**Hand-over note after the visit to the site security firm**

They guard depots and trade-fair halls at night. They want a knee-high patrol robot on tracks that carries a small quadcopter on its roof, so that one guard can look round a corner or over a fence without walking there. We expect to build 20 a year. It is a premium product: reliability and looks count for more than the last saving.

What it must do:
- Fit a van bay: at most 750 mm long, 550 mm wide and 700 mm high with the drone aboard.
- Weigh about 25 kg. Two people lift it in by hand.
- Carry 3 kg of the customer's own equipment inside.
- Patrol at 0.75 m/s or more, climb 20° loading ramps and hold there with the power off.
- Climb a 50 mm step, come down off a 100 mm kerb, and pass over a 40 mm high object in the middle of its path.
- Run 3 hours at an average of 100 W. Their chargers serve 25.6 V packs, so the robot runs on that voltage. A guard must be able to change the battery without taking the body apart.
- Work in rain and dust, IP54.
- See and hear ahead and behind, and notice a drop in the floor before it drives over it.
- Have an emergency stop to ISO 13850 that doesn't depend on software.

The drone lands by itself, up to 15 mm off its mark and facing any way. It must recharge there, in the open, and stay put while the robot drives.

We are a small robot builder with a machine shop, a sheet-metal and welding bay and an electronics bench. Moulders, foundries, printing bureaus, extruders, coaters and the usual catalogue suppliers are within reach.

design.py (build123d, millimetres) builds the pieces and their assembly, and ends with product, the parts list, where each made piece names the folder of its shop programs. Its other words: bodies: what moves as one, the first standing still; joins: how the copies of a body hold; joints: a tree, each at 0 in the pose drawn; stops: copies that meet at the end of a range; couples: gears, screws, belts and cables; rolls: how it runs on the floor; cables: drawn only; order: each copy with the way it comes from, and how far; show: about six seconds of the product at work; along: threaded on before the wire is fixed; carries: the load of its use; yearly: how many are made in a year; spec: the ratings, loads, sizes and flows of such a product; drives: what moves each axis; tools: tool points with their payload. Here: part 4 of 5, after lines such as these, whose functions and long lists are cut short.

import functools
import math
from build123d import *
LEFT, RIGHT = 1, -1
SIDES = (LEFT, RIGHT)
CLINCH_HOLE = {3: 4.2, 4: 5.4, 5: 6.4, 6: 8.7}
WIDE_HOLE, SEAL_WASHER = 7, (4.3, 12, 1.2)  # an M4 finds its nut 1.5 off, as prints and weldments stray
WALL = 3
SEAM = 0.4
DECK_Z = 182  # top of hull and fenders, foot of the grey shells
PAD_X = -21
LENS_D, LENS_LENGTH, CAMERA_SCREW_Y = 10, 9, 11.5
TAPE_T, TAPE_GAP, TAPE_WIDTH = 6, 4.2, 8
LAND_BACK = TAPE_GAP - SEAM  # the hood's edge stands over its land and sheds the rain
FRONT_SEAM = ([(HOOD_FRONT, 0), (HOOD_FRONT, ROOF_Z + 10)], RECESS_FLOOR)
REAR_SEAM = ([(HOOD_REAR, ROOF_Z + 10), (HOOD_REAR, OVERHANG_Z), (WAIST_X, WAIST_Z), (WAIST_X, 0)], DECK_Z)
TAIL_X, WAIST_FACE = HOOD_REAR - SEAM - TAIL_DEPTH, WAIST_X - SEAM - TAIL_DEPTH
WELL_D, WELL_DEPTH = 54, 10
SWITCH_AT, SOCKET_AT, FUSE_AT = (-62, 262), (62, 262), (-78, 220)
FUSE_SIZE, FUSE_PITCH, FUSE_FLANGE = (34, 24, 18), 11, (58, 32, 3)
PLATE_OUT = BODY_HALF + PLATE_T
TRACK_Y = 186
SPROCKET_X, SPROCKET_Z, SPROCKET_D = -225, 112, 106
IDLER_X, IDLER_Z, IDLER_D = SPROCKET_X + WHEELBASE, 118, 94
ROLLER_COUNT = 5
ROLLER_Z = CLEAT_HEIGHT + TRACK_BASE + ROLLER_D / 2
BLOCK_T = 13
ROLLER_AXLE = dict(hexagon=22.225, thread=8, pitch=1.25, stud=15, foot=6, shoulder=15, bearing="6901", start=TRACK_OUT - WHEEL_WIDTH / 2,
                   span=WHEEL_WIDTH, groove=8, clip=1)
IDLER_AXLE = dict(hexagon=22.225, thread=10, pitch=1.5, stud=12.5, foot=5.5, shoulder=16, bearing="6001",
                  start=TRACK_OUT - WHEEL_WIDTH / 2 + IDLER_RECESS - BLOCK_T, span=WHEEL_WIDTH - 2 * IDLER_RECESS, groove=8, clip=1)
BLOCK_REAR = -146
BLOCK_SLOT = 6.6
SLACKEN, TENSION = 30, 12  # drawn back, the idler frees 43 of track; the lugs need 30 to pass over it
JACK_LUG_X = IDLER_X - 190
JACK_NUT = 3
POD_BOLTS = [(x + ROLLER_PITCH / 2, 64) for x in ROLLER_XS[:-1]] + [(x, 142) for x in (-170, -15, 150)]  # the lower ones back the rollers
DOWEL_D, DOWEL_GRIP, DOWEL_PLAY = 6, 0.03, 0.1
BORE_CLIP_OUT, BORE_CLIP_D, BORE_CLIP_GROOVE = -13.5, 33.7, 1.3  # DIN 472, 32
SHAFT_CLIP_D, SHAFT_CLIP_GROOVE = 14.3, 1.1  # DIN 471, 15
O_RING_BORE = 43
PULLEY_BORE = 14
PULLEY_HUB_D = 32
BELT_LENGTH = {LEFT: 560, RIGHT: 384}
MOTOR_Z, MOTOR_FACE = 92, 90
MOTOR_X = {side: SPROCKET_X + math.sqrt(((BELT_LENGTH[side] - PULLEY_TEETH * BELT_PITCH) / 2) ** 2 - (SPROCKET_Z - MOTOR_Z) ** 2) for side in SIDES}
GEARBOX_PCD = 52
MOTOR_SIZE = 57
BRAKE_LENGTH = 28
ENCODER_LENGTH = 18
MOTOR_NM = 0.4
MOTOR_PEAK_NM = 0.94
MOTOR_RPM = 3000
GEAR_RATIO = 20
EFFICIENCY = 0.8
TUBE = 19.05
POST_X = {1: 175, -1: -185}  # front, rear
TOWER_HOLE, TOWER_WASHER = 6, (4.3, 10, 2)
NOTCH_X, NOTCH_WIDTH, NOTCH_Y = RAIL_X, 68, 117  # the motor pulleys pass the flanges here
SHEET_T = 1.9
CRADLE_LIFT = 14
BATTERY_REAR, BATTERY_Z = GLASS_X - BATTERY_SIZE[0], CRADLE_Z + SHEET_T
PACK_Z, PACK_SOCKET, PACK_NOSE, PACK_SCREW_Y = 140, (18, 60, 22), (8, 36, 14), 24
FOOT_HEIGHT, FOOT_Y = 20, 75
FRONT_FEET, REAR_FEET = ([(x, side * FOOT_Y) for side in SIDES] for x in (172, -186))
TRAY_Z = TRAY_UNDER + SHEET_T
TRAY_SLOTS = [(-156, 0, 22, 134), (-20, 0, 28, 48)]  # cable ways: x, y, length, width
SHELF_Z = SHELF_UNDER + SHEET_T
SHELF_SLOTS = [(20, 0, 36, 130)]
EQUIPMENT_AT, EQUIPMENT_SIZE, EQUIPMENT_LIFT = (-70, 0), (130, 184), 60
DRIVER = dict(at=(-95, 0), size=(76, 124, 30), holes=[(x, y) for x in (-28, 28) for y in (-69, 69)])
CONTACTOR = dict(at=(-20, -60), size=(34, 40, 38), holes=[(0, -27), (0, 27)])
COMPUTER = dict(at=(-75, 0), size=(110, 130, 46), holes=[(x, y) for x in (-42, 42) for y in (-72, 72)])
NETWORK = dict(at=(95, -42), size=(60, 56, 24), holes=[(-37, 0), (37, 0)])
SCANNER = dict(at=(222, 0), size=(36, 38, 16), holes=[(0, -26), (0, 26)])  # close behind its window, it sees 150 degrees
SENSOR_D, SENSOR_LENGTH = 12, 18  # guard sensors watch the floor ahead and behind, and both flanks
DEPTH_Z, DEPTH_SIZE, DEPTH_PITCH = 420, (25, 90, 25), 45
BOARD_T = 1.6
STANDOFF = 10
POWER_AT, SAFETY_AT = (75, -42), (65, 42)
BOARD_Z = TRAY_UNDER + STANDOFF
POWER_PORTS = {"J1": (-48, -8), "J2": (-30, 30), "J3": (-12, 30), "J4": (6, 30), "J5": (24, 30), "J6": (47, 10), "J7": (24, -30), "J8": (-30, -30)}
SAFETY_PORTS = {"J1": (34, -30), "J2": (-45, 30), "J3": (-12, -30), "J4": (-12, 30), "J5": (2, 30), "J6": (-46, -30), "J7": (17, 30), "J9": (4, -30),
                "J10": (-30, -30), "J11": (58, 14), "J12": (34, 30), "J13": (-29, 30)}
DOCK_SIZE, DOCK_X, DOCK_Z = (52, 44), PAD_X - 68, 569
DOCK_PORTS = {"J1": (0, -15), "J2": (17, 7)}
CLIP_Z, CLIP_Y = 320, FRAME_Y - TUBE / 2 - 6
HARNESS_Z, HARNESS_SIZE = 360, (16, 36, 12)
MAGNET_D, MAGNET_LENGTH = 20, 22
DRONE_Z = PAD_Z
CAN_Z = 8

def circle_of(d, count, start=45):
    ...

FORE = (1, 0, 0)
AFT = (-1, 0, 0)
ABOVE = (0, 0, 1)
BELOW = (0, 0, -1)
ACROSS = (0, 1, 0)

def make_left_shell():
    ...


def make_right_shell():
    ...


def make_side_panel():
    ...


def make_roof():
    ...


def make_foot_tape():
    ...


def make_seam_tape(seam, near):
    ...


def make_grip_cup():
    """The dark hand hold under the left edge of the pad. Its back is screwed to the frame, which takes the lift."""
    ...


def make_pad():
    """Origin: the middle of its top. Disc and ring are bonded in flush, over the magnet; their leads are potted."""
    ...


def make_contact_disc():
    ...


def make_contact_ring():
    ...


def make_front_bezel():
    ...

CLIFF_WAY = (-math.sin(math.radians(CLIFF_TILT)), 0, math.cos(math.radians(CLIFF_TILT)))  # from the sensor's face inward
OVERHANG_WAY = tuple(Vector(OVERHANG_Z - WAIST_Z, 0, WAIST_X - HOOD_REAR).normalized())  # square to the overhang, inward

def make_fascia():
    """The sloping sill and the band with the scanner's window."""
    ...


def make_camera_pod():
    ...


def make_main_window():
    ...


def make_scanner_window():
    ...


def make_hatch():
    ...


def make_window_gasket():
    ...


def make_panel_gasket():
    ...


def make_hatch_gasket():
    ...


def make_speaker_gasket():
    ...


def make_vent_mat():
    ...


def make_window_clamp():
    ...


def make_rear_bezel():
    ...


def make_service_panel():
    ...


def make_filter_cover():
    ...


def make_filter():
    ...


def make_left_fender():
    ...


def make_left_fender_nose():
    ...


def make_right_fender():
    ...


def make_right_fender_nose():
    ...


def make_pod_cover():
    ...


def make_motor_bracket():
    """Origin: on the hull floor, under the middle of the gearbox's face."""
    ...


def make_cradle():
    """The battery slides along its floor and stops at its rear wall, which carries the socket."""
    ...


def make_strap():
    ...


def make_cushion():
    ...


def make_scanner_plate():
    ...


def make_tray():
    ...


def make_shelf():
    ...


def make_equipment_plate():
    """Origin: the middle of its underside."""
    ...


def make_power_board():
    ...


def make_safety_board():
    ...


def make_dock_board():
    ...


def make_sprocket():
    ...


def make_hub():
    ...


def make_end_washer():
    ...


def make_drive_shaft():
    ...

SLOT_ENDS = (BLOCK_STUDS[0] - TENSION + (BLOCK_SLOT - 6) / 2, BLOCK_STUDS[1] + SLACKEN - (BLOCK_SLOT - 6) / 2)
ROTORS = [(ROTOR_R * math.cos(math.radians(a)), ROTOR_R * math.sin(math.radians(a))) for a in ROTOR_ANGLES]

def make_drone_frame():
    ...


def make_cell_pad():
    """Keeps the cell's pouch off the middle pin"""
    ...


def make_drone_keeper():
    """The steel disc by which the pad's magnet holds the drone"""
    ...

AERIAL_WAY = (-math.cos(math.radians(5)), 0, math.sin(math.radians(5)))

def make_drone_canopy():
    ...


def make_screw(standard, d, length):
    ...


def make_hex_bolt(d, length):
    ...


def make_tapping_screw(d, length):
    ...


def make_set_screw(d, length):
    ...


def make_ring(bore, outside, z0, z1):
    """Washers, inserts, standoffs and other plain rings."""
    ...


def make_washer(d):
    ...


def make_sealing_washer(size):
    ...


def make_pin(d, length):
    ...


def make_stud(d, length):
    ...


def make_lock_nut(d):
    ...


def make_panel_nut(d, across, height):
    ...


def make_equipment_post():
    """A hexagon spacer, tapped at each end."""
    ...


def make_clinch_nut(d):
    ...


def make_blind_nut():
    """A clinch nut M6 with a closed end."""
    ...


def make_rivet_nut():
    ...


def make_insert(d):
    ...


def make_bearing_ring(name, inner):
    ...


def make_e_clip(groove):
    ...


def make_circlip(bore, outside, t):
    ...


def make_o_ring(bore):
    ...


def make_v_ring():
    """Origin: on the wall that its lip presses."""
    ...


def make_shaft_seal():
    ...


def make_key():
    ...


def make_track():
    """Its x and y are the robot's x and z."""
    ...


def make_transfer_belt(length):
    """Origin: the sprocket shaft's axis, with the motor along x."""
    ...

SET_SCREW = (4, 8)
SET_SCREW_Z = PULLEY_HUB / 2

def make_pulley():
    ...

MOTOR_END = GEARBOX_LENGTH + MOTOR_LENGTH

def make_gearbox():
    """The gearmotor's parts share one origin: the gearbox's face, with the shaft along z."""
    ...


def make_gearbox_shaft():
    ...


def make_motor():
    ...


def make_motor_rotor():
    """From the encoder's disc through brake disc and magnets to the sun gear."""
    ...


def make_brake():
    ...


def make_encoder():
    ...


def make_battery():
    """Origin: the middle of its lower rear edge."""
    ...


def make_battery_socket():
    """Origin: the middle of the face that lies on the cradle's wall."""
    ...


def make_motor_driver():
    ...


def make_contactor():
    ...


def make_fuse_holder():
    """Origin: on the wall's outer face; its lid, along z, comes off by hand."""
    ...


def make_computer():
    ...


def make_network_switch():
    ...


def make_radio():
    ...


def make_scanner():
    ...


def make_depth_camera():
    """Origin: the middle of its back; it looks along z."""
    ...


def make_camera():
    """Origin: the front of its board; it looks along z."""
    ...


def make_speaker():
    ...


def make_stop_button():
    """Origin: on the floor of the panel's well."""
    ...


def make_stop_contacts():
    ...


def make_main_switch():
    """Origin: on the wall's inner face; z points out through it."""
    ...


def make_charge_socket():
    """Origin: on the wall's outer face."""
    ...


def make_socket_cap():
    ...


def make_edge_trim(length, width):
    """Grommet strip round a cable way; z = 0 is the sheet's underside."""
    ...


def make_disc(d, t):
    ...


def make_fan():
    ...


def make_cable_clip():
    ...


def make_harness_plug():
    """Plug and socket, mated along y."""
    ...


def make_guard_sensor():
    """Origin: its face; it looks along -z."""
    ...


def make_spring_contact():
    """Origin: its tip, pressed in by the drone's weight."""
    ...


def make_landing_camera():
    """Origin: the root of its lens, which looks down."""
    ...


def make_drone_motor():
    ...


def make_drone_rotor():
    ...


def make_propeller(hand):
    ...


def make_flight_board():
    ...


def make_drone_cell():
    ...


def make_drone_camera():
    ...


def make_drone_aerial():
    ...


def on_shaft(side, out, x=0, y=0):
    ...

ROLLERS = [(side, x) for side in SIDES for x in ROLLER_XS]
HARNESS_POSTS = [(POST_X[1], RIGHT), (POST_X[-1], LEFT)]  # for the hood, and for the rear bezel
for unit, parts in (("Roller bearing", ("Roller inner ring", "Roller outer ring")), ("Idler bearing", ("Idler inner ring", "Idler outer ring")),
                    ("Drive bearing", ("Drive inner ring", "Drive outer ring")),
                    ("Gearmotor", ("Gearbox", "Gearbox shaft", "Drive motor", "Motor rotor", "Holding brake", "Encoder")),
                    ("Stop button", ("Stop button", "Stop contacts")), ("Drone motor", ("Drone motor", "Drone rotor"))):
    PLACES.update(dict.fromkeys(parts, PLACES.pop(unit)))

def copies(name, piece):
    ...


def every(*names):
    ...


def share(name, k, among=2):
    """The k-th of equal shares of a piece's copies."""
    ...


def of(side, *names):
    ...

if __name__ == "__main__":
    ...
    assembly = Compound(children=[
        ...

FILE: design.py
        *copies("Drive shaft", make_drive_shaft()),  # Drive shaft
        *copies("Hub", make_hub()),  # Hub
        *copies("Sprocket", make_sprocket()),  # Sprocket
        *copies("End washer", make_end_washer()),  # End washer
        *copies("Motor bracket", make_motor_bracket()),  # Motor bracket
        *copies("Battery cradle", make_cradle()),  # Battery cradle
        *copies("Battery strap", make_strap()),  # Battery strap
        *copies("Scanner plate", make_scanner_plate()),  # Scanner plate
        *copies("Tray", make_tray()),  # Tray
        *copies("Sensor shelf", make_shelf()),  # Sensor shelf
        *copies("Equipment plate", make_equipment_plate()),  # Equipment plate
        *copies("Power board", make_power_board()),  # Power board
        *copies("Safety board", make_safety_board()),  # Safety board
        *copies("Dock board", make_dock_board()),  # Dock board
        *copies("Left shell", make_left_shell()),  # Left shell
        *copies("Right shell", make_right_shell()),  # Right shell
        *copies("Roof", make_roof()),  # Roof
        *copies("Side panel", make_side_panel()),  # Side panel
        *copies("Grip cup", make_grip_cup()),  # Grip cup
        *copies("Landing pad", make_pad()),  # Landing pad
        *copies("Contact disc", make_contact_disc()),  # Contact disc
        *copies("Contact ring", make_contact_ring()),  # Contact ring
        *copies("Front bezel", make_front_bezel()),  # Front bezel
        *copies("Fascia", make_fascia()),  # Fascia
        *copies("Camera pod", make_camera_pod()),  # Camera pod
        *copies("Main window", make_main_window()),  # Main window
        *copies("Scanner window", make_scanner_window()),  # Scanner window
        *copies("Battery hatch", make_hatch()),  # Battery hatch
        *copies("Hatch gasket", make_hatch_gasket()),  # Hatch gasket
        *copies("Hatch cushion", make_cushion()),  # Hatch cushion
        *copies("Window gasket", make_window_gasket()),  # Window gasket
        *copies("Panel gasket", make_panel_gasket()),  # Panel gasket
        *copies("Speaker gasket", make_speaker_gasket()),  # Speaker gasket
        *copies("Vent mat", make_vent_mat()),  # Vent mat
        *copies("Window clamp", make_window_clamp()),  # Window clamp
        *copies("Rear bezel", make_rear_bezel()),  # Rear bezel
        *copies("Service panel", make_service_panel()),  # Service panel
        *copies("Filter cover", make_filter_cover()),  # Filter cover
        *copies("Filter", make_filter()),  # Filter
        *copies("Left fender", make_left_fender()),  # Left fender
        *copies("Left fender nose", make_left_fender_nose()),  # Left fender nose
        *copies("Right fender", make_right_fender()),  # Right fender
        *copies("Right fender nose", make_right_fender_nose()),  # Right fender nose
        *copies("Pod cover", make_pod_cover()),  # Pod cover
        *copies("Drone frame", make_drone_frame()),  # Drone frame
        *copies("Drone canopy", make_drone_canopy()),  # Drone canopy
        *copies("Cell pad", make_cell_pad()),  # Cell pad
        *copies("Drone keeper", make_drone_keeper()),  # Drone keeper
        *copies("Track", make_track()),  # Track
        *copies("Long belt", make_transfer_belt(BELT_LENGTH[LEFT])),  # Long belt
        *copies("Short belt", make_transfer_belt(BELT_LENGTH[RIGHT])),  # Short belt
        *copies("Pulley", make_pulley()),  # Pulley
        *copies("Key", make_key()),  # Key
        *copies("Shaft seal", make_shaft_seal()),  # Shaft seal
        *copies("Hull seal", make_v_ring()),  # Hull seal
        *copies("Foot tape", make_foot_tape()),  # Foot tape
        *copies("Front tape", make_seam_tape(FRONT_SEAM, -SEAM)),  # Front tape
        *copies("Rear tape", make_seam_tape(REAR_SEAM, LAND_BACK - TAPE_T)),  # Rear tape
        *copies("Microphone vent", make_disc(4, 0.2)),  # Microphone vent
        *copies("Tail washer", make_sealing_washer(TOWER_WASHER)),  # Tail washer
        *copies("Bezel washer", make_sealing_washer(TOWER_WASHER)),  # Bezel washer
        *copies("Shell washer", make_sealing_washer(SEAL_WASHER)),  # Shell washer
        *copies("Grip washer", make_sealing_washer(SEAL_WASHER)),  # Grip washer
        *copies("Socket cap", make_socket_cap()),  # Socket cap
        *copies("Rear trim", make_edge_trim(*TRAY_SLOTS[0][2:])),  # Rear trim
        *copies("Riser trim", make_edge_trim(*TRAY_SLOTS[1][2:])),  # Riser trim
        *copies("Shelf trim", make_edge_trim(*SHELF_SLOTS[0][2:])),  # Shelf trim
        *copies("Tray foot", make_panel_nut(4, 8, FOOT_HEIGHT)),  # Tray foot
        *copies("Equipment post", make_equipment_post()),  # Equipment post
        *copies("Cradle spacer", make_ring(5.3, 12, 0, CRADLE_LIFT)),  # Cradle spacer
        *copies("Bore circlip", make_circlip(28, BORE_CLIP_D, 1.2)),  # Bore circlip
        *copies("Shaft circlip", make_circlip(SHAFT_CLIP_D, 19, 1)),  # Shaft circlip
        *copies("Gearbox", make_gearbox()),  # Gearbox
        *copies("Gearbox shaft", make_gearbox_shaft()),  # Gearbox shaft
        *copies("Drive motor", make_motor()),  # Drive motor
        *copies("Motor rotor", make_motor_rotor()),  # Motor rotor
        *copies("Rivet nut", make_rivet_nut()),  # Rivet nut
        *copies("Rail nut", make_rivet_nut()),  # Rail nut
        *copies("Stub nut", make_rivet_nut()),  # Stub nut
        *copies("Cable clip", make_cable_clip()),  # Cable clip
        *copies("Harness plug", make_harness_plug()),  # Harness plug
        *copies("Holding brake", make_brake()),  # Holding brake
        *copies("Encoder", make_encoder()),  # Encoder
        *copies("Battery", make_battery()),  # Battery
        *copies("Battery socket", make_battery_socket()),  # Battery socket
        *copies("Motor driver", make_motor_driver()),  # Motor driver
        *copies("Contactor", make_contactor()),  # Contactor
        *copies("Fuse holder", make_fuse_holder()),  # Fuse holder
        *copies("Computer", make_computer()),  # Computer
        *copies("Network switch", make_network_switch()),  # Network switch
        *copies("Radio", make_radio()),  # Radio
        *copies("Range scanner", make_scanner()),  # Range scanner
        *copies("Guard sensor", make_guard_sensor()),  # Guard sensor
        *copies("Depth camera", make_depth_camera()),  # Depth camera
        *copies("Camera", make_camera()),  # Camera
        *copies("Speaker", make_speaker()),  # Speaker
        *copies("Stop button", make_stop_button()),  # Stop button
        *copies("Stop contacts", make_stop_contacts()),  # Stop contacts
        *copies("Main switch", make_main_switch()),  # Main switch
        *copies("Charge socket", make_charge_socket()),  # Charge socket
        *copies("Socket nut", make_panel_nut(16, 19, 3)),  # Socket nut
        *copies("Fan", make_fan()),  # Fan
        *copies("Spring contact", make_spring_contact()),  # Spring contact
        *copies("Pad magnet", make_disc(MAGNET_D, MAGNET_LENGTH)),  # Pad magnet
        *copies("Drone motor", make_drone_motor()),  # Drone motor
        *copies("Drone rotor", make_drone_rotor()),  # Drone rotor
        *copies("Left propeller", make_propeller(LEFT)),  # Left propeller
        *copies("Right propeller", make_propeller(RIGHT)),  # Right propeller
        *copies("Flight board", make_flight_board()),  # Flight board
        *copies("Drone cell", make_drone_cell()),  # Drone cell
        *copies("Drone camera", make_drone_camera()),  # Drone camera
        *copies("Drone aerial", make_drone_aerial()),  # Drone aerial
        *copies("Landing camera", make_landing_camera()),  # Landing camera
        *copies("Pod bolt", make_screw("ISO4762", 6, 12)),  # Pod bolt
        *copies("Frame bolt", make_screw("ISO4762", 6, 10)),  # Frame bolt
        *copies("Jack screw", make_hex_bolt(6, 70)),  # Jack screw
        *copies("End screw", make_screw("ISO4762", 6, 16)),  # End screw
        *copies("Sprocket screw", make_screw("ISO4762", 5, 20)),  # Sprocket screw
        *copies("Gearbox screw", make_screw("ISO4762", 5, 12)),  # Gearbox screw
        *copies("Bezel screw", make_screw("ISO4762", 4, 12)),  # Bezel screw
        *copies("Fascia screw", make_screw("ISO4762", 4, 10)),  # Fascia screw
        *copies("Tray screw", make_screw("ISO4762", 4, 10)),  # Tray screw
        *copies("Tail screw", make_screw("ISO4762", 4, 16)),  # Tail screw
        *copies("Tray unit screw", make_screw("ISO4762", 4, 8)),  # Tray unit screw
        *copies("Shelf unit screw", make_screw("ISO4762", 4, 8)),  # Shelf unit screw
        *copies("Fender screw", make_screw("ISO4762", 4, 8)),  # Fender screw
        *copies("Housing screw", make_screw("ISO10642", 5, 12)),  # Housing screw
        *copies("Lug screw", make_screw("ISO10642", 5, 16)),  # Lug screw
        *copies("Spacer screw", make_screw("ISO10642", 4, 12)),  # Spacer screw
        *copies("Cover screw", make_screw("ISO7380", 4, 10)),  # Cover screw
        *copies("Pillar screw", make_screw("ISO7380", 4, 10)),  # Pillar screw
        *copies("Shelf screw", make_screw("ISO7380", 4, 10)),  # Shelf screw
        *copies("Post screw", make_screw("ISO7380", 4, 10)),  # Post screw
        *copies("Equipment screw", make_screw("ISO7380", 4, 10)),  # Equipment screw
        *copies("Panel screw", make_screw("ISO7380", 4, 10)),  # Panel screw
        *copies("Filter screw", make_screw("ISO7380", 4, 10)),  # Filter screw
        *copies("Fuse screw", make_screw("ISO7380", 4, 10)),  # Fuse screw
        *copies("Hatch screw", make_screw("ISO7380", 4, 10)),  # Hatch screw
        *copies("Socket screw", make_screw("ISO7380", 4, 8)),  # Socket screw
        *copies("Grip screw", make_screw("ISO7380", 4, 16)),  # Grip screw
        *copies("Shell screw", make_screw("ISO7380", 4, 25)),  # Shell screw
        *copies("Scanner screw", make_screw("ISO7380", 3, 6)),  # Scanner screw
        *copies("Pad screw", make_screw("ISO7380", 3, 8)),  # Pad screw
        *copies("Brow screw", make_screw("ISO7380", 3, 8)),  # Brow screw
        *copies("Board screw", make_screw("ISO7380", 3, 6)),  # Board screw
        *copies("Dock screw", make_screw("ISO7380", 3, 6)),  # Dock screw
        *copies("Clamp screw", make_screw("ISO7380", 3, 6)),  # Clamp screw
        *copies("Speaker screw", make_screw("ISO7380", 3, 6)),  # Speaker screw
        *copies("Depth camera screw", make_screw("ISO7380", 3, 6)),  # Depth camera screw
        *copies("Camera screw", make_tapping_screw(2.2, 6.5)),  # Camera screw
        *copies("Drone screw", make_tapping_screw(2.2, 9.5)),  # Drone screw
        *copies("Fan screw", make_tapping_screw(4.8, 13)),  # Fan screw
        *copies("Set screw", make_set_screw(*SET_SCREW)),  # Set screw
        *copies("Axle nut", make_lock_nut(8)),  # Axle nut
        *copies("Tension nut", make_lock_nut(6)),  # Tension nut
        *copies("Jack nut", make_panel_nut(6, 10, JACK_NUT)),  # Jack nut
        *copies("Bracket nut", make_lock_nut(5)),  # Bracket nut
        *copies("Strap nut", make_lock_nut(5)),  # Strap nut
        *copies("Switch nut", make_panel_nut(12, 18, 6)),  # Switch nut
        *copies("Tension washer", make_washer(6)),  # Tension washer
        *copies("Bracket washer", make_washer(5)),  # Bracket washer
        *copies("Sprocket washer", make_washer(5)),  # Sprocket washer
        *copies("Pod nut", make_blind_nut()),  # Pod nut
        *copies("Frame nut", make_clinch_nut(6)),  # Frame nut
        *copies("Tray nut", make_clinch_nut(4)),  # Tray nut
        *copies("Shelf nut", make_clinch_nut(4)),  # Shelf nut
        *copies("Bezel nut", make_clinch_nut(4)),  # Bezel nut
        *copies("Scanner nut", make_clinch_nut(3)),  # Scanner nut
        *copies("Floor stud", make_stud(5, 16)),  # Floor stud
        *copies("Cradle stud", make_stud(5, 30)),  # Cradle stud
        *copies("Foot stud", make_stud(4, 10)),  # Foot stud
        *copies("Tension stud", make_stud(6, 30)),  # Tension stud
        *copies("Standoff", make_ring(3, CLINCH_HOLE[3], 0, STANDOFF)),  # Standoff
        *copies("Roof insert", make_insert(4)),  # Roof insert
        *copies("Hatch insert", make_insert(4)),  # Hatch insert
        *copies("Fascia insert", make_insert(4)),  # Fascia insert
        *copies("Rear insert", make_insert(4)),  # Rear insert
        *copies("Pad insert", make_insert(3)),  # Pad insert
        *copies("Clamp insert", make_insert(3)),  # Clamp insert
        *copies("Brow insert", make_insert(3)),  # Brow insert
        *copies("Speaker insert", make_insert(3)),  # Speaker insert
        *copies("Dowel", make_pin(DOWEL_D, 8)),  # Dowel
        *copies("Roller clip", make_e_clip(8)),  # Roller clip
        *copies("Idler clip", make_e_clip(8)),  # Idler clip
        *copies("Roller inner ring", make_bearing_ring("6901", True)),  # Roller inner ring
        *copies("Roller outer ring", make_bearing_ring("6901", False)),  # Roller outer ring
        *copies("Idler inner ring", make_bearing_ring("6001", True)),  # Idler inner ring
        *copies("Idler outer ring", make_bearing_ring("6001", False)),  # Idler outer ring
        *copies("Drive inner ring", make_bearing_ring("6002", True)),  # Drive inner ring
        *copies("Drive outer ring", make_bearing_ring("6002", False)),  # Drive outer ring
        *copies("Housing O-ring", make_o_ring(O_RING_BORE)),  # Housing O-ring
        *copies("Lens O-ring", make_o_ring(LENS_D)),  # Lens O-ring
    ])


# ---------------------------------------------------------------- The product

SHEET = "aluminium 5052-H32"
ALLOY = "aluminium 6061-T6"
STRONG = "aluminium 7075-T6"
NICKEL_SILVER = "nickel silver"
STAINLESS = "stainless steel 303"
MILD = "mild steel S235"
TOUGH = "alloy steel 42CrMo4"
SOFT_STEEL = "steel DC01"
ACETAL = "acetal (POM)"
NYLON = "PA12"
ACRYLIC = "acrylic"
FOAM = "foam"
FR4 = "FR4"
GREY = "#6b7a96 paint"
SLATE = "#3b4050 paint"
PAD_GREY = "#52535b paint"
BLACK = "#1d1e24 paint"
GLOSS = "#1a1216 paint"
SMOKE, DARK_TINT, INFRARED = "#3a3140 plastic", "#1c1216 plastic", "#55292d plastic"
BARE = "aluminium"
STEEL = "stainless steel"
ZINC = "zinc steel"
ANODISED = "#30333f anodised aluminium"
DARK_NICKEL = "#5c5d64 nickel"
GREEN = "green plastic"
BLACK_PLASTIC, WHITE_PLASTIC, BLACK_FOAM = "#202126 plastic", "#d8dce6 plastic", "black foam"
MADE = {
    (SHEET, BLACK): ["Hull", "Hull front", "Hull rear"],
    (ALLOY, BARE): ["Bottom rail", "Front post", "Rear post", "Top rail", "Cross bar", "Camera bar", "Grip stub"],
    (STRONG, ANODISED): ["Left side plate", "Right side plate"],
    (ALLOY, ANODISED): ["Spacer", "Pillar", "Bearing housing", "Hub", "Tension block"],
    (TOUGH, ZINC): ["Roller axle", "Idler axle"],
    (STAINLESS, STEEL): ["Drive shaft", "End washer"],
    (ACETAL, BLACK_PLASTIC): ["Roller", "Idler", "Sprocket"],
    (MILD, ZINC): ["Jack lug"],
    (SHEET, BARE): ["Motor bracket", "Battery cradle", "Battery strap", "Tray", "Sensor shelf", "Equipment plate", "Scanner plate", "Window clamp"],
    (FOAM, BLACK_FOAM): ["Hatch cushion", "Cell pad", "Window gasket", "Panel gasket", "Hatch gasket", "Speaker gasket",
                         "Filter", "Vent mat"],  # the last two are open-celled, the others closed-celled
    (FR4, GREEN): ["Power board", "Safety board", "Dock board"],
    (NYLON, GREY): ["Left shell", "Right shell", "Roof"],
    (ACRYLIC, SMOKE): ["Side panel"],  # it passes the infrared of the guard sensors
    (NYLON, BLACK): ["Grip cup", "Camera pod", "Service panel", "Filter cover"],
    (NYLON, PAD_GREY): ["Landing pad"],
    (NYLON, SLATE): ["Front bezel", "Fascia", "Rear bezel", "Left fender", "Left fender nose", "Right fender", "Right fender nose"],
    (ACRYLIC, DARK_TINT): ["Main window"],
    (ACRYLIC, INFRARED): ["Scanner window"],
    (SHEET, GLOSS): ["Pod cover", "Battery hatch"],
    (NICKEL_SILVER, DARK_NICKEL): ["Contact disc", "Contact ring"],
    (NYLON, BLACK_PLASTIC): ["Drone frame"],
    (NYLON, WHITE_PLASTIC): ["Drone canopy"],
    (SOFT_STEEL, BLACK): ["Drone keeper"],
}
# Threads in metal that have no lock nut get medium threadlocker
STANDARD = {
    "ISO4762 M6x12": ["Pod bolt"],
    "ISO4762 M6x10": ["Frame bolt"],
    "ISO4017 M6x70": ["Jack screw"],
    "ISO4762 M6x16": ["End screw"],
    "ISO4762 M5x20": ["Sprocket screw"],
    "ISO4762 M5x12": ["Gearbox screw"],
    "ISO4762 M4x12": ["Bezel screw"],
    "ISO4762 M4x10": ["Fascia screw", "Tray screw"],
    "ISO4762 M4x16": ["Tail screw"],
    "ISO4762 M4x8": ["Tray unit screw", "Shelf unit screw", "Fender screw"],
    "ISO10642 M5x12": ["Housing screw"],
    "ISO10642 M5x16": ["Lug screw"],
    "ISO10642 M4x12": ["Spacer screw"],
    "ISO7380 M4x10": ["Cover screw", "Pillar screw", "Shelf screw", "Post screw", "Equipment screw", "Panel screw", "Filter screw", "Fuse screw",
                      "Hatch screw"],
    "ISO7380 M4x8": ["Socket screw"],
    "ISO7380 M4x16": ["Grip screw"],
    "ISO7380 M4x25": ["Shell screw"],
    "ISO7380 M3x8": ["Pad screw", "Brow screw"],
    "ISO7380 M3x6": ["Board screw", "Dock screw", "Clamp screw", "Speaker screw", "Depth camera screw", "Scanner screw"],
    "TAPPING 2.2x6.5": ["Camera screw"],
    "TAPPING 2.2x9.5": ["Drone screw"],
    "TAPPING 4.8x13": ["Fan screw"],
    "ISO4026 M4x8": ["Set screw"],
    "ISO7040 M8": ["Axle nut"],
    "ISO7040 M6": ["Tension nut"],
    "ISO4035 M6": ["Jack nut"],
    "ISO7040 M5": ["Bracket nut", "Strap nut"],
    "ISO4035 M12x1": ["Switch nut"],
    "ISO7089 M6": ["Tension washer"],
    "ISO7089 M5": ["Bracket washer", "Sprocket washer"],
    "CLINCH M6": ["Frame nut"],
    "CLINCH M4": ["Tray nut", "Shelf nut", "Bezel nut"],
    "CLINCH M3": ["Scanner nut"],
    "STUD M4x10": ["Foot stud"],
    "STUD M5x16": ["Floor stud"],
    "STUD M5x30": ["Cradle stud"],
    "STUD M6x30": ["Tension stud"],
    "STANDOFF M3x10": ["Standoff"],
    "INSERT M4x8": ["Roof insert", "Hatch insert", "Fascia insert", "Rear insert"],
    "INSERT M3x5": ["Pad insert", "Clamp insert", "Brow insert", "Speaker insert"],
    "ISO2338 6x8": ["Dowel"],
    "DIN6799 8": ["Roller clip", "Idler clip"],
    "BEARING 6901": ["Roller inner ring", "Roller outer ring"],  # all bearings are sealed and greased for life (2RS)
    "BEARING 6001": ["Idler inner ring", "Idler outer ring"],
    "BEARING 6002": ["Drive inner ring", "Drive outer ring"],
    "ORING 43x1.5": ["Housing O-ring"],
    "ORING 10x1.5": ["Lens O-ring"],
}


def thread(male, d, pitch, start, end):
    return {"male": male, "d": d, "pitch": pitch, "from": list(start), "to": list(end)}


def unit(name, finish, material, grams, **more):
    return {"bought": name, "finish": finish, "material": material, "grams": grams, **more}


GEARMOTOR = "planetary gearbox 20:1 with brushless motor 24 V 125 W 3000 rpm, Hall sensors, 0.5 N m spring brake and 500-line encoder"
STOP = "emergency stop button 22 mm, latching, twist release, 2 NC 6 A, IP65"
SOCKET = "charging socket GX16, 3 pole, 7 A, with panel seal and nut"
CORELESS = "coreless motor 8.5 x 20, 3.7 V 11 W"
TAPE = "self-adhesive soft EPDM foam tape 8 x 6, 10 kPa at 30%, cut and butted"
TRIM = "grommet strip for 2 mm sheet"
UNITS = {
    "Track": unit("endless rubber track belt, aramid corded, 60 wide, 31 pitches of 44, two rows of lugs", "black rubber", "rubber", 680),
    "Long belt": unit("timing belt GT3 560-8M-12", "black rubber", "rubber", 37),
    "Short belt": unit("timing belt GT3 384-8M-12", "black rubber", "rubber", 26),
    "Pulley": unit("timing pulley GT 8M, 22 teeth, 12 wide, bore 14 with keyway", "aluminium", ALLOY, 100,
                   threads=[thread(False, SET_SCREW[0], 0.7, (0, PULLEY_HUB_D / 2, SET_SCREW_Z), (0, PULLEY_BORE / 2, SET_SCREW_Z))]),
    "Key": unit("parallel key DIN 6885 A 5 x 5 x 20", "steel", "steel C45", 4),
    "Shaft seal": unit("radial shaft seal 15 x 26 x 7 NBR", "black rubber", "rubber NBR", 5),
    "Hull seal": unit("V-ring seal V-40A NBR", "black rubber", "rubber NBR", 4),
    "Foot tape": unit(f"{TAPE}, 1060 long", BLACK_FOAM, FOAM, 7),
    "Front tape": unit(f"{TAPE}, 1500 long", BLACK_FOAM, FOAM, 10),
    "Rear tape": unit(f"{TAPE}, 1290 long", BLACK_FOAM, FOAM, 8),
    "Microphone vent": unit("self-adhesive water-repellent polyester acoustic mesh, 4 mm", BLACK_PLASTIC, "PET", 0.01),
    **{name: unit("bonded sealing washer M4, {} x {} x {}".format(*size), "blackened steel", SOFT_STEEL, grams)
       for names, size, grams in ((("Tail washer", "Bezel washer"), TOWER_WASHER, 0.7), (("Shell washer", "Grip washer"), SEAL_WASHER, 0.7))
       for name in names},
    "Socket cap": unit("push-on rubber cap for GX16", "black rubber", "rubber EPDM", 2),
    "Rear trim": unit(f"{TRIM}, 298 long", "black rubber", "rubber EPDM", 3),
    "Riser trim": unit(f"{TRIM}, 138 long", "black rubber", "rubber EPDM", 1.4),
    "Shelf trim": unit(f"{TRIM}, 318 long", "black rubber", "rubber EPDM", 3.2),
    "Tray foot": unit("hexagon spacer M4 x 20, 8 across flats, tapped through", "zinc steel", "free-cutting steel 11SMnPb30", 7,
                      threads=[thread(False, 4, 0.7, (0, 0, 0), (0, 0, FOOT_HEIGHT))]),
    "Cradle spacer": unit("plain spacer 5.3 x 12 x 14", BARE, ALLOY, 4),
    "Equipment post": unit("hexagon spacer M4 x 60, 8 across flats, tapped 10 deep at each end", BARE, ALLOY, 8,
                           threads=[thread(False, 4, 0.7, (0, 0, 0), (0, 0, 10)),
                                    thread(False, 4, 0.7, (0, 0, EQUIPMENT_LIFT), (0, 0, EQUIPMENT_LIFT - 10))]),
    "Bore circlip": unit("circlip DIN 472 32 x 1.2", "blackened steel", "spring steel", 2.5, flexible=True),
    "Shaft circlip": unit("circlip DIN 471 15 x 1", "blackened steel", "spring steel", 0.8, flexible=True),
    "Gearbox": unit(GEARMOTOR, "aluminium", ALLOY, 500,
                    threads=[thread(False, 5, 0.8, (x, y, 0), (x, y, -10)) for x, y in circle_of(GEARBOX_PCD, 4)]),
    "Gearbox shaft": unit(GEARMOTOR, "steel", "steel C45", 150),
    "Drive motor": unit(GEARMOTOR, BLACK, "steel C45", 480),
    "Motor rotor": unit(GEARMOTOR, "steel", "steel C45", 190),
    "Holding brake": unit(GEARMOTOR, "zinc steel", "steel C45", 150),
    "Encoder": unit(GEARMOTOR, BLACK_PLASTIC, "ABS", 30),
    "Battery": unit("LiFePO4 battery pack 25.6 V 15 Ah 40 A with protection board (BMS) and thermistor", "#2a4f8f plastic", "ABS", 4000),
    "Battery socket": unit("blind-mate battery socket, floating, keyed, 2 x 50 A and 2 x 10 A", BLACK_PLASTIC, "PBT-GF30", 35,
                           threads=[thread(False, 4, 0.7, (0, side * PACK_SCREW_Y, 0), (-9, side * PACK_SCREW_Y, 0)) for side in SIDES]),
    "Motor driver": unit("dual brushless motor driver 24 V, 2 x 10 A, 20 A peak, CAN, safe torque off input", "#b02a22 anodised aluminium", ALLOY, 380),
    "Contactor": unit("DC contactor 24 V coil 3.6 W, contacts 50 A", BLACK_PLASTIC, "PBT-GF30", 110),
    "Fuse holder": unit("three-way panel fuse box with sealed lid and blade fuses 7.5 A, 30 A and 5 A, 58 V", BLACK_PLASTIC, "PA6", 45),
    "Computer": unit("embedded computer 12 V 20 W with gyro, CAN, Ethernet, USB and audio", "#33363c anodised aluminium", ALLOY, 520),
    "Network switch": unit("Ethernet switch, 4 ports, 12 V 2 W", "#33363c paint", ALLOY, 80),
    "Radio": unit("2.4 and 5.8 GHz radio 12 V 5 W with two aerials", "#33363c paint", ALLOY, 110),
    "Range scanner": unit("scanning laser range sensor (lidar) 5 V 1 W, 12 m", BLACK_PLASTIC, "ABS", 47),
    "Guard sensor": unit("time-of-flight range sensor, 8 x 8 zones over 45 degrees, 4 m, CAN, 12 V 0.3 W, IP67, with plug", BLACK_PLASTIC, "ABS", 4),
    "Depth camera": unit("stereo depth camera, USB 5 V 2 W", "#55585e anodised aluminium", ALLOY, 72,
                         threads=[thread(False, 3, 0.5, (side * DEPTH_PITCH / 2, 0, 0), (side * DEPTH_PITCH / 2, 0, 6)) for side in SIDES]),
    "Camera": unit("colour camera module 1080p with microphone, USB 5 V 1 W", "#8d9099 plastic", "ABS", 6),
    "Speaker": unit("loudspeaker 50 mm 8 ohm 3 W, waterproof", BLACK_PLASTIC, "ABS", 45),
    "Stop button": unit(STOP, "red plastic", "PA6", 25, threads=[thread(True, 22, 1, (0, 0, 0), (0, 0, -16))]),
    "Stop contacts": unit(STOP, BLACK_PLASTIC, "PA6", 25, threads=[thread(False, 22, 1, (0, 0, -WALL), (0, 0, -WALL - 15))]),
    "Main switch": unit("toggle switch 32 V DC 40 A, sealed, M12 bush", "chrome", "PA6", 35, threads=[thread(True, 12, 1, (0, 0, 0), (0, 0, 11))]),
    "Charge socket": unit(SOCKET, "chrome", "zinc", 14, threads=[thread(True, 16, 1, (0, 0, 0), (0, 0, -11))]),
    "Socket nut": unit(SOCKET, "chrome", "zinc", 3, threads=[thread(False, 16, 1, (0, 0, 0), (0, 0, 3))]),
    "Fan": unit("fan 80 x 25, 12 V 2 W", BLACK_PLASTIC, "PBT-GF30", 70),
    **{name: unit("blind rivet nut M4, flat head, for a 6 hole", "zinc steel", "cold-heading steel C10C", 1.3,
                  threads=[thread(False, 4, 0.7, (0, 0, -3), (0, 0, -10))]) for name in ("Rivet nut", "Rail nut", "Stub nut")},
    "Pod nut": unit("blind self-clinching nut M6, closed end", "zinc steel", "cold-heading steel C10C", 4.5,
                    threads=[thread(False, 6, 1, (0, 0, -1.4), (0, 0, 7.8))]),
    "Cable clip": unit("self-adhesive cable clip, 8 mm", BLACK_PLASTIC, "PA6", 1),
    "Harness plug": unit("keyed in-line plug and socket, 10 poles 3 A, latching, on a self-adhesive mount", BLACK_PLASTIC, "PA6", 8),
    "Spring contact": unit("sealed spring contact pin (pogo) 2 x 5, 1 A, 0.15 N, gold plated", "gold", "brass C360", 0.1),
    "Pad magnet": unit("permanent-electro holding magnet 20 x 22, 40 N on thick bare steel, lets go with 12 V 3.6 W", "zinc steel", MILD, 40),
    "Drone motor": unit(CORELESS, "#2a2b30 paint", SOFT_STEEL, 3.9),
    "Drone rotor": unit(CORELESS, "steel", "copper", 1.1),
    "Left propeller": unit("propeller 46 mm, three blades, anticlockwise, bore 1", "#3a3b40 plastic", "PC", 0.4),
    "Right propeller": unit("propeller 46 mm, three blades, clockwise, bore 1", "#3a3b40 plastic", "PC", 0.4),
    "Flight board": unit("flight controller 3.7 V with gyro, barometer, radio, charger and four 5 A motor drivers", "#3f5a2a plastic", "FR4", 3.5),
    "Drone cell": unit("lithium polymer cell 3.7 V 350 mAh 45C with protection and thermistor", "aluminium", "PET", 9.5),
    "Drone camera": unit("micro camera with video transmitter 3.7 V 0.7 W", "#231a24 plastic", "ABS", 2.5),
    "Drone aerial": unit("sleeve aerial 5.8 GHz", BLACK_PLASTIC, "TPE", 0.5),
    "Landing camera": unit("downward camera with optical flow and height sensor, 3.7 V 0.1 W", "#231a24 plastic", "ABS", 0.8),
}
THREADS = {
    "Roller axle": [thread(True, 8, 1.25, (0, 0, -2.5), (0, 0, -ROLLER_AXLE["stud"]))],
    "Idler axle": [thread(True, 10, 1.5, (0, 0, -2.5), (0, 0, -IDLER_AXLE["stud"]))],
    "Tension block": [thread(False, 10, 1.5, (0, 0, 0), (0, 0, BLOCK_T)),
                      thread(False, 6, 1, (BLOCK_REAR, 0, BLOCK_T / 2), (SLOT_ENDS[0] - BLOCK_SLOT / 2, 0, BLOCK_T / 2))],
}
pieces = {name: {"folder": name.lower().replace(" ", "_"), "material": material, "finish": finish} for (material, finish), names in MADE.items()
          for name in names}
pieces["Pillar"]["folder"] = pieces["Spacer"]["folder"]
pieces.update({name: {"bought": size} for size, names in STANDARD.items() for name in names})
pieces.update(UNITS)
for name, threads in THREADS.items():
    pieces[name]["threads"] = threads
for name in ("Cover screw", "Panel screw", "Filter screw", "Tail screw", "Axle nut", "Bezel screw", "Hatch screw", "Fuse screw", "Shell screw",
             "Grip screw"):
    pieces[name]["finish"] = "blackened steel"

HAND = {LEFT: "left", RIGHT: "right"}
SENSORS = dict(zip((LEFT, RIGHT, "front", "rear"), every("Guard sensor")))
PLATE, SHELL = ({side: f"{HAND[side].title()} {name}-1" for side in SIDES} for name in ("side plate", "shell"))
BELT = {LEFT: "Long belt-1", RIGHT: "Short belt-1"}
PROPELLERS = ["Left propeller-1", "Right propeller-1", "Left propeller-2", "Right propeller-2"]
SPROCKET_RPM = MOTOR_RPM / GEAR_RATIO
bodies = {"chassis": ["Hull-1"]}
joints = []
couples = []
stops = []
drives = []
joins = []


def hinge(name, on, moves, point, axis=ACROSS, **more):
    bodies[name] = moves
    joints.append({"name": name, "type": "hinge", "on": on, "moves": name, "at": list(point), "axis": list(axis), **more})


def join(kind, copies_, host):
    """Each copy to its host, or all to one."""
    joins.extend([copy, other, kind] for copy, other in zip(copies_, [host] * len(copies_) if isinstance(host, str) else host))


for side in SIDES:
    hand, y, n = HAND[side], side * TRACK_Y, SIDES.index(side) + 1
    keys, pulleys, set_screws = (of(side, name) for name in ("Key", "Pulley", "Set screw"))
    hinge(f"{hand} sprocket", "chassis",
          of(side, "Drive shaft", "Drive inner ring", "Shaft circlip", "Hub", "Sprocket", "Sprocket washer", "Sprocket screw", "End washer",
             "End screw") + keys[:2] + [pulleys[0], set_screws[0]], (SPROCKET_X, y, SPROCKET_Z))
    hinge(f"{hand} motor", "chassis", [f"Gearbox shaft-{n}", keys[2], pulleys[1], set_screws[1]], (MOTOR_X[side], side * MOTOR_FACE, MOTOR_Z))
    couples.append({"follows": f"{hand} motor", "drive": f"{hand} sprocket", "between": pulleys[::-1], "belt": BELT[side]})
    hinge(f"{hand} rotor", "chassis", [f"Motor rotor-{n}"], (MOTOR_X[side], side * MOTOR_FACE, MOTOR_Z))
    couples.append({"follows": f"{hand} rotor", "drive": f"{hand} motor", "ratio": GEAR_RATIO, "between": [f"Motor rotor-{n}", f"Gearbox shaft-{n}"],
                    "unit": True})
    drives.append({"joint": f"{hand} sprocket", "by": [f"Drive motor-{n}", f"Motor rotor-{n}"], "rated": round(MOTOR_NM * GEAR_RATIO * EFFICIENCY, 1),
                   "peak": round(MOTOR_PEAK_NM * GEAR_RATIO * EFFICIENCY), "speed": 6 * SPROCKET_RPM, "brake": True})
    bodies[f"{hand} tension"] = of(side, "Tension block", "Idler axle", "Idler inner ring", "Idler clip")
    joints.append({"name": f"{hand} tension", "type": "slide", "on": "chassis", "moves": f"{hand} tension",
                   "at": [IDLER_X, side * PLATE_OUT, IDLER_Z], "axis": list(FORE), "range": [-SLACKEN, TENSION],
                   "holds_by": [of(side, "Tension washer")[0], f"Tension block-{n}"]})
    hinge(f"{hand} jack", "chassis", of(side, "Jack screw", "Jack nut"), (JACK_LUG_X, side * (PLATE_OUT + BLOCK_T / 2), IDLER_Z), AFT,
          range=[-360 * SLACKEN, 360 * TENSION])
    couples.append({"follows": f"{hand} tension", "drive": f"{hand} jack", "ratio": 1 / 360, "between": [f"Tension block-{n}", f"Jack screw-{n}"]})
    stops += [{"joint": f"{hand} tension", "at": end, "between": [f"Tension block-{n}", stud]}
              for end, stud in zip((TENSION, -SLACKEN), of(side, "Tension stud"))]
    hinge(f"{hand} idler", f"{hand} tension", of(side, "Idler", "Idler outer ring"), (IDLER_X, y, IDLER_Z))
    couples.append({"follows": f"{hand} idler", "drive": f"{hand} sprocket", "between": [f"Idler-{n}", f"Sprocket-{n}"], "belt": f"Track-{n}"})
for k, (side, x) in enumerate(ROLLERS):
    name, n = f"{HAND[side]} roller {k % ROLLER_COUNT + 1}", SIDES.index(side) + 1
    hinge(name, "chassis", [f"Roller-{k + 1}"] + share("Roller outer ring", k, len(ROLLERS)), (x, side * TRACK_Y, ROLLER_Z))
    couples.append({"follows": name, "drive": f"{HAND[side]} sprocket", "between": [f"Roller-{k + 1}", f"Sprocket-{n}"], "belt": f"Track-{n}"})
    join("press", share("Roller outer ring", k, len(ROLLERS)), f"Roller-{k + 1}")
bodies["drone"] = every("Drone frame", "Drone canopy", "Drone motor", "Flight board", "Drone cell", "Drone screw", "Drone camera", "Drone aerial",
                        "Drone keeper", "Spring contact", "Landing camera", "Cell pad")
joints.append({"name": "take-off", "type": "slide", "on": "chassis", "moves": "drone", "at": [PAD_X, 0, DRONE_Z], "axis": list(ABOVE),
               "range": [0, 200], "loose": True})
for k, (x, y) in enumerate(ROTORS):
    hinge(f"rotor {k + 1}", "drone", [f"Drone rotor-{k + 1}", PROPELLERS[k]], (PAD_X + x, y, DRONE_Z + CAN_Z), ABOVE)
    drives.append({"joint": f"rotor {k + 1}", "by": [f"Drone motor-{k + 1}", f"Drone rotor-{k + 1}"], "rated": 0.0015, "peak": 0.002,
                   "speed": 6 * 42000})

# TIG welds; those of the hull are continuous, and close its corners and bend reliefs; its deck seams go right through the sheet
join("weld", ["Hull front-1", "Hull rear-1"], "Hull-1")
for side in SIDES:
    for rail in ("Bottom rail", "Top rail"):
        join("weld", of(side, "Front post", "Rear post"), of(side, rail)[0])
    join("weld", every("Cross bar"), of(side, "Top rail")[0])
    join("weld", every("Camera bar"), of(side, "Front post")[0])
    join("weld", of(side, "Grip stub"), every("Cross bar"))
    join("press", of(side, "Idler outer ring"), of(side, "Idler")[0])
    join("press", of(side, "Drive inner ring"), of(side, "Drive shaft")[0])
    join("press", of(side, "Shaft seal", "Hull seal"), of(side, "Bearing housing")[0])
    join("glue", of(side, "Side panel") + ["Roof-1", "Foot tape-1", "Rear tape-1"], SHELL[side])
    join("glue", [SENSORS[side]], of(side, "Side panel")[0])
    join("crimp", of(side, "Rivet nut"), of(side, "Rear post")[0])
    join("crimp", of(side, "Rail nut"), of(side, "Bottom rail")[0])
    join("glue", [f"{HAND[side].title()} fender nose-1"], f"{HAND[side].title()} fender-1")
join("crimp", every("Stub nut"), every("Grip stub"))
join("glue", every("Cable clip", "Harness plug"), 2 * (of(RIGHT, "Front post") + of(LEFT, "Rear post")))
join("glue", [SENSORS["front"], SENSORS["rear"]], ["Fascia-1", "Rear bezel-1"])
join("press", every("Dowel"), "Hull-1")
join("press", PROPELLERS, every("Drone rotor"))
join("press", ["Socket cap-1"], "Charge socket-1")
for side in SIDES:
    join("press", of(side, "Tension stud"), PLATE[side])
join("press", every("Foot stud"), ["Hull front-1"] * len(FRONT_FEET) + ["Hull rear-1"] * len(REAR_FEET))
join("press", every("Scanner nut"), 2 * ["Hull front-1"] + 2 * ["Scanner plate-1"])
for names, host in ((("Pod nut", "Frame nut", "Floor stud", "Cradle stud"), "Hull"), (("Bezel nut",), "Hull front"), (("Tray nut", "Standoff"), "Tray"),
                    (("Shelf nut",), "Sensor shelf"), (("Roof insert",), "Roof"), (("Pad insert",), "Landing pad"),
                    (("Clamp insert", "Hatch insert"), "Front bezel"), (("Fascia insert",), "Fascia"), (("Brow insert",), "Camera pod"),
                    (("Rear insert",), "Rear bezel"), (("Speaker insert",), "Service panel")):
    join("press", every(*names), f"{host}-1")
for names, host in ((("Left shell",), "Right shell"), (("Grip cup", "Landing pad", "Rear tape"), "Roof"),
                    (("Pad magnet", "Contact disc", "Contact ring"), "Landing pad"), (("Scanner window",), "Fascia"),
                    (("Fascia", "Camera pod", "Front tape"), "Front bezel"), (("Panel gasket", "Vent mat"), "Rear bezel"),
                    (("Speaker gasket",), "Service panel"), (("Hatch gasket", "Hatch cushion"), "Battery hatch"), (("Cell pad",), "Drone cell"),
                    (("Drone keeper", "Spring contact", "Landing camera", "Drone motor"), "Drone frame"),
                    (("Drone camera", "Drone aerial"), "Drone canopy")):
    join("glue", every(*names), f"{host}-1")
join("glue", every("Microphone vent"), ["Camera pod-1", "Service panel-1"])


def put(names, way=None, travel=30, **more):
    return {"put": [names] if isinstance(names, str) else names, **({"from": list(way), "travel": travel} if way else {}), **more}


def group(name, *steps):
    return {"group": name, "steps": list(steps)}


def wheel_steps(name, wheel_, kind, k, among, out, in_):
    """A wheel with a bearing pressed into each face."""
    inner, outer = share(f"{kind} inner ring", k, among), share(f"{kind} outer ring", k, among)
    return group(name, put(wheel_), put([inner[0], outer[0]], in_), put([inner[1], outer[1]], out))

def pod_steps(side):
    hand, n, out, in_ = HAND[side], SIDES.index(side) + 1, (0, side, 0), (0, -side, 0)
    mine = lambda *names: of(side, *names)
    keys, inner, outer, shaft = mine("Key"), mine("Drive inner ring"), mine("Drive outer ring"), Plane(on_shaft(side, 0))
    key_way, screw_way = ([round(v, 4) for v in way] for way in (shaft.x_dir, shaft.y_dir))
    rollers = [k for k, (s, x) in enumerate(ROLLERS) if s == side]
    return [
        group(f"{hand} shaft", put(mine("Drive shaft")), put([inner[0], outer[0]], in_, 50), put([inner[1], outer[1]], out, 60)),
        group(f"{hand} housing", put(mine("Bearing housing")), put(f"@{hand} shaft", in_, 90), put(mine("Bore circlip"), in_place="opened"),
              put(mine("Shaft seal"), out, 45),
              put(mine("Housing O-ring"), in_, 50), put(mine("Shaft circlip"), in_place="opened"), put(keys[:2], key_way, 15)),
        group(f"{hand} sprocket wheel", put(mine("Hub")), put(mine("Sprocket"), out, 50), put(mine("Sprocket washer"), out),
              put(mine("Sprocket screw"), out, 40)),
        wheel_steps(f"{hand} idler wheel", f"Idler-{n}", "Idler", n - 1, 2, out, in_),
        group(f"{hand} tensioner", put(mine("Tension block")), put(mine("Idler axle"), out), put(f"@{hand} idler wheel", out, 70),
              put(mine("Idler clip"), path=[[-10, 0, 0], [0, side * 20, 0]])),
        *[wheel_steps(f"roller {k + 1}", f"Roller-{k + 1}", "Roller", k, len(ROLLERS), out, in_) for k in rollers],
        group(f"{hand} pod", put(PLATE[side]), put(mine("Tension stud"), in_, 40), put(f"@{hand} housing", out, 60),
              put(mine("Housing screw"), in_),
              put(mine("Jack lug"), out), put(mine("Lug screw"), in_), put(f"@{hand} tensioner", out, 40), put(mine("Tension washer"), out),
              put(mine("Tension nut"), out),
              *[put(nut, out) for nut in mine("Jack nut")], put(mine("Jack screw"), AFT, 72), put(mine("Roller axle"), out), put(mine("Axle nut"), in_),
              *[put(f"@roller {k + 1}", out, 70) for k in rollers], put(mine("Roller clip"), AFT, 15),
              put(f"@{hand} sprocket wheel", out, 60), put(mine("End washer"), out), put(mine("End screw"), out),
              put(mine("Track"), in_place="wound"),  # endless: with the idler drawn back it is laid on slack, over the idler last
              put(mine("Spacer"), out), put(mine("Spacer screw"), in_)),
        put(mine("Dowel"), out), put(f"@{hand} pod", out, 60), put(mine("Pod bolt"), out, 100),
        *[put(mine(name)[0], path=[[0, -side * 70, 0], [85, 0, 0], [0, 0, 120]]) for name in ("Hull seal", "Pulley")],
        put(mine("Set screw")[0], screw_way, 120),
    ]


def motor_steps(side):
    hand, out, mine = HAND[side], (0, side, 0), lambda *names: of(side, *names)
    return [
        group(f"{hand} drive", put(mine("Gearbox", "Gearbox shaft", "Drive motor", "Motor rotor", "Holding brake", "Encoder")),
              put(mine("Motor bracket"), out, 110), put(mine("Gearbox screw"), out),
              put(mine("Key")[2], (-side, 0, 0), 15), put(mine("Pulley")[1], out, 35), put(mine("Set screw")[1], ABOVE, 15)),
        put(f"@{hand} drive", path=[[0, 0, 14], [0, -side * 7, 0], [NOTCH_X - MOTOR_X[side], 0, 0], [0, 0, 150]]),
        put(BELT[side], in_place="wound"),  # endless: it passes between pulleys and hull, and the bracket tensions it
        put(mine("Bracket washer"), ABOVE), put(mine("Bracket nut"), ABOVE),
    ]


def flank(side):
    return group(f"{HAND[side]} flank", put(SHELL[side]), put(of(side, "Side panel"), (0, side, 0)), put(SENSORS[side], (0, -side, 0)))


def shroud_steps(side):
    hand, out = HAND[side], (0, side, 0)
    return [group(f"{hand} shroud", put(f"{hand.title()} fender-1"), put(f"{hand.title()} fender nose-1", FORE)),
            put(f"@{hand} shroud", path=[[0, side * 6, 0], [0, 0, 40], [0, side * 120, 0]]), put(of(side, "Fender screw"), out, 100),
            put(of(side, "Pod cover"), out), put(of(side, "Cover screw"), out)]


order = [
    put("Hull-1"), put("Hull front-1", FORE, 60), put("Hull rear-1", AFT, 80),
    put(share("Scanner nut", 0) + share("Foot stud", 0), path=[[0, 0, -15], [-40, 0, 0], [0, 0, 50]]),
    put(every("Bezel nut"), path=[[-60, 0, 0], [0, 0, 120]]),
    put(share("Foot stud", 1), path=[[0, 0, -15], [40, 0, 0], [0, 0, 50]]), put(every("Floor stud", "Cradle stud"), BELOW, 35),
    *[put(nut, path=[[0, -side * 60, 0], [-x / 4, 0, 0], [0, 0, 130]]) for side in SIDES for nut, (x, z) in zip(of(side, "Pod nut"), POD_BOLTS)],
    *[put(of(side, "Frame nut"), path=[[0, 0, -15], [0, -side * 40, 0], [0, 0, 50]]) for side in SIDES],
    *pod_steps(LEFT), *pod_steps(RIGHT), *motor_steps(RIGHT), *motor_steps(LEFT),
    group("cradle", put("Battery cradle-1"), put("Battery socket-1", AFT), put(every("Socket screw"), FORE)),
    put(every("Cradle spacer"), ABOVE, 140), put("@cradle", ABOVE, 150), put(every("Battery strap"), ABOVE, 150), put(every("Strap nut"), ABOVE),
    group("scanner", put("Scanner plate-1"), put(share("Scanner nut", 1), BELOW), put("Range scanner-1", ABOVE), put(share("Scanner screw", 1), ABOVE)),
    put("@scanner", ABOVE), put(share("Scanner screw", 0) + every("Tray foot"), ABOVE),
    group("deck", put("Tray-1"), put(every("Tray nut", "Standoff"), BELOW), put(every("Rear trim", "Riser trim"), in_place="wound"),
          put(every("Motor driver", "Contactor", "Power board", "Safety board"), ABOVE, 50), put(every("Tray unit screw", "Board screw"), ABOVE),
          put(every("Pillar"), ABOVE), put(every("Pillar screw"), BELOW)),
    put("@deck", ABOVE), put(every("Tray screw"), ABOVE),
    group("shelf", put("Sensor shelf-1"), put(every("Shelf nut"), BELOW), put("Shelf trim-1", in_place="wound"),
          put(every("Computer", "Network switch", "Radio"), ABOVE, 50), put(every("Shelf unit screw"), ABOVE),
          put(every("Equipment post"), ABOVE), put(every("Post screw"), BELOW)),
    put("@shelf", ABOVE), put(every("Shelf screw"), ABOVE),
    put("Equipment plate-1", ABOVE), put(every("Equipment screw"), ABOVE),
    group("frame", put(every("Front post", "Rear post")), put(every("Bottom rail"), BELOW), put(every("Top rail"), ABOVE),
          put(every("Cross bar", "Camera bar"), ABOVE), put(every("Grip stub"), ABOVE), put(every("Rivet nut"), AFT),
          *[put(of(side, "Rail nut", "Stub nut"), (0, side, 0)) for side in SIDES],
          *[put(share("Cable clip", k) + share("Harness plug", k), (0, -side, 0)) for k, (x, side) in enumerate(HARNESS_POSTS)],
          put("Depth camera-1", FORE), put(every("Depth camera screw"), AFT)),
    put("@frame", ABOVE, 240), *[put(of(side, "Frame bolt"), path=[[0, 0, 40], [0, side * 150, 0]]) for side in SIDES],
    group("pad", put("Landing pad-1"), put(every("Contact disc", "Contact ring"), ABOVE), put(every("Pad insert", "Pad magnet"), BELOW),
          put("Dock board-1", BELOW), put(every("Dock screw"), BELOW)),
    flank(LEFT), flank(RIGHT),
    group("hood", put("Roof-1"), put(every("Roof insert"), FORE),
          *[put(of(side, "Grip cup"), path=[[0, -side * 3, 0], [0, 0, -70]]) for side in SIDES], put("@pad", ABOVE), put(every("Pad screw"), BELOW),
          *[put(f"@{HAND[side]} flank", (0, side, 0), 160) for side in SIDES], put("Foot tape-1", BELOW), put("Rear tape-1", AFT, 70)),
    put("@hood", ABOVE, 400),
    *[put(of(side, f"Shell {name}", f"Grip {name}"), (0, side, 0), 90) for side in SIDES for name in ("washer", "screw")],
    group("brow", put("Camera pod-1"), put(every("Brow insert") + ["Lens O-ring-1", "Microphone vent-1"], AFT), put("Camera-1", AFT),
          put(share("Camera screw", 0), AFT)),
    group("band", put("Fascia-1"), put(every("Fascia insert"), AFT), put("Scanner window-1", FORE),
          put(SENSORS["front"], [-v for v in CLIFF_WAY])),
    group("face", put("Front bezel-1"), put(every("Clamp insert"), AFT, 50), put(every("Hatch insert"), FORE),
          put("@brow", FORE, 40), put("@band", FORE, 40),
          put(every("Brow screw", "Fascia screw"), AFT), put("Window gasket-1", AFT, 50), put("Main window-1", AFT, 50),
          put("Window clamp-1", AFT, 50), put(every("Clamp screw"), AFT), put("Front tape-1", AFT)),
    put("@face", FORE, 170), put(every("Bezel washer"), FORE, 70), put(every("Bezel screw"), FORE, 70),
    group("back", put("Rear bezel-1"), put(every("Fan", "Main switch"), FORE, 50), put("Vent mat-1", OVERHANG_WAY, 90),
          put(every("Rear insert", "Charge socket"), AFT), put(every("Fan screw", "Switch nut", "Socket cap", "Panel gasket"), AFT, 40),
          put("Socket nut-1", FORE), put(["Filter-1", "Fuse holder-1"], AFT), put("Filter cover-1", AFT), put(every("Filter screw", "Fuse screw"), AFT),
          put(SENSORS["rear"], [-v for v in OVERHANG_WAY])),
    put("@back", AFT, 120), put(every("Tail washer"), AFT, 110), put(every("Tail screw"), AFT, 110),
    group("service", put("Service panel-1"), put(every("Speaker insert", "Speaker gasket") + ["Lens O-ring-2", "Microphone vent-2"], FORE),
          put(["Camera-2", "Speaker-1"], FORE), put(share("Camera screw", 1) + every("Speaker screw"), FORE), put("Stop button-1", AFT),
          put("Stop contacts-1", FORE)),
    put("@service", AFT, 60), put(every("Panel screw"), AFT),
    *shroud_steps(LEFT), *shroud_steps(RIGHT),
    group("hatch", put("Battery hatch-1"), put(every("Hatch gasket", "Hatch cushion"), AFT)),
    put("Battery-1", FORE, 260), put("@hatch", FORE, 60), put(every("Hatch screw"), FORE),
    group("canopy", put("Drone canopy-1"), put("Drone camera-1", FORE), put("Drone aerial-1", AERIAL_WAY)),
    group("cell", put("Drone cell-1"), put("Cell pad-1", BELOW)),
    group("quadcopter", put("Drone frame-1"), put(every("Drone keeper", "Spring contact"), BELOW), put("Landing camera-1", FORE, 15),
          put(every("Drone motor", "Drone rotor"), ABOVE),
          put(PROPELLERS, BELOW), put("@cell", ABOVE), put("Flight board-1", ABOVE), put("@canopy", ABOVE), put(every("Drone screw"), ABOVE)),
    put("@quadcopter", ABOVE),
]


def cable(d, colour, *corners, body="chassis"):
    """A lead along straight runs, bent round each corner."""
    points, through = [Vector(*corner) for corner in corners], []
    ways = [(b - a).normalized() for a, b in zip(points, points[1:])]
    through.append((points[0], ways[0]))
    for corner, arrive, leave in zip(points[1:], ways, ways[1:]):
        lead = 3.1 * d * math.tan(math.radians(arrive.get_angle(leave)) / 2)
        through += [(corner - arrive * lead, arrive), (corner + leave * lead, leave)]
    through.append((points[-1], ways[-1]))
    return {"d": d, "finish": f"{colour} rubber",
            "through": [[body, [round(v, 2) for v in point], [round(v, 3) for v in way]] for point, way in through]}


def port(board, ports, name, rise):
    """From a board's socket straight up."""
    x, y = board[0] + ports[name][0], board[1] + ports[name][1]
    return (x, y, BOARD_Z + BOARD_T), (x, y, rise)


def pair(d, step, *corners, body="chassis"):
    """A red and a black core side by side, each a step off the middle."""
    return [cable(d, colour, *[tuple(Vector(*corner) + Vector(*step) * way) for corner in corners], body=body)
            for colour, way in (("red", 1), ("black", -1))]


def aboard(*corners):
    return [(PAD_X + x, y, DRONE_Z + z) for x, y, z in corners]


def lane(post, k, z):
    """A point on one of the three leads that run up a post, through its clip and its harness plug."""
    (x, side), (along, across) = HARNESS_POSTS[post], circle_of(4.2, 3, 90)[k]
    return x + along, side * (CLIP_Y + across), z


def plugged(post, k, d, colour, below, *beyond):
    """A lead from a board to a harness plug, and the leads that go on from it."""
    foot, head = HARNESS_Z - HARNESS_SIZE[1] / 2, HARNESS_Z + HARNESS_SIZE[1] / 2
    return [cable(d, colour, *below, lane(post, k, below[-1][2]), lane(post, k, foot))] + [
        cable(d, colour, lane(post, k, head), lane(post, k, corners[0][2]), *corners) for corners in beyond]


def behind(face, way, by):
    """A point on a guard sensor's axis, behind its plug."""
    return tuple(Vector(face) + Vector(way) * (SENSOR_LENGTH + by))


power = functools.partial(port, POWER_AT, POWER_PORTS)
safety = functools.partial(port, SAFETY_AT, SAFETY_PORTS)
HOOD_PLUG, TAIL_PLUG = 0, 1
PACK_X, RISER_X = BATTERY_REAR - SHEET_T - PACK_SOCKET[0], TRAY_SLOTS[1][0]
DRIVER_REAR = DRIVER["at"][0] - DRIVER["size"][0] / 2 - 6
DRIVER_FRONT = DRIVER["at"][0] + DRIVER["size"][0] / 2 + 6
DRIVER_Z = TRAY_Z + 13
STUD_Z = TRAY_Z + CONTACTOR["size"][2] + 8
SWITCH_X, STOP_BACK = WAIST_FACE + WALL + 24, TAIL_X + WELL_DEPTH + 42
PC_REAR = COMPUTER["at"][0] - COMPUTER["size"][0] / 2 - 3
PC_FRONT = COMPUTER["at"][0] + COMPUTER["size"][0] / 2 + 3
PC_Z = SHELF_Z + 15
LAN_X = NETWORK["at"][0] - NETWORK["size"][0] / 2 - 2
PLUG_Y = MOTOR_END - MOTOR_FACE - 12
PLUG_Z = MOTOR_Z + MOTOR_SIZE / 2 + 6
BRAKE_Y = MOTOR_END - MOTOR_FACE + BRAKE_LENGTH / 2
ENCODER_Y = MOTOR_END - MOTOR_FACE + BRAKE_LENGTH + ENCODER_LENGTH / 2
FUSE_X, FUSE_LOW, FUSE_HIGH = WAIST_FACE + FUSE_SIZE[2], FUSE_AT[1] - 6, FUSE_AT[1] + 6
MAIN_Y, AUXILIARY_Y, CHARGE_Y = (FUSE_AT[0] + k * FUSE_PITCH for k in (1, 0, -1))
SCANNER_REAR, SCANNER_Z = SCANNER["at"][0] - SCANNER["size"][0] / 2, DECK_Z + 12
DEPTH_X = POST_X[1] + TUBE / 2 + DEPTH_SIZE[0] / 2
DOCK_IN, DOCK_OUT = ((DOCK_X + x, -y) for x, y in DOCK_PORTS.values())
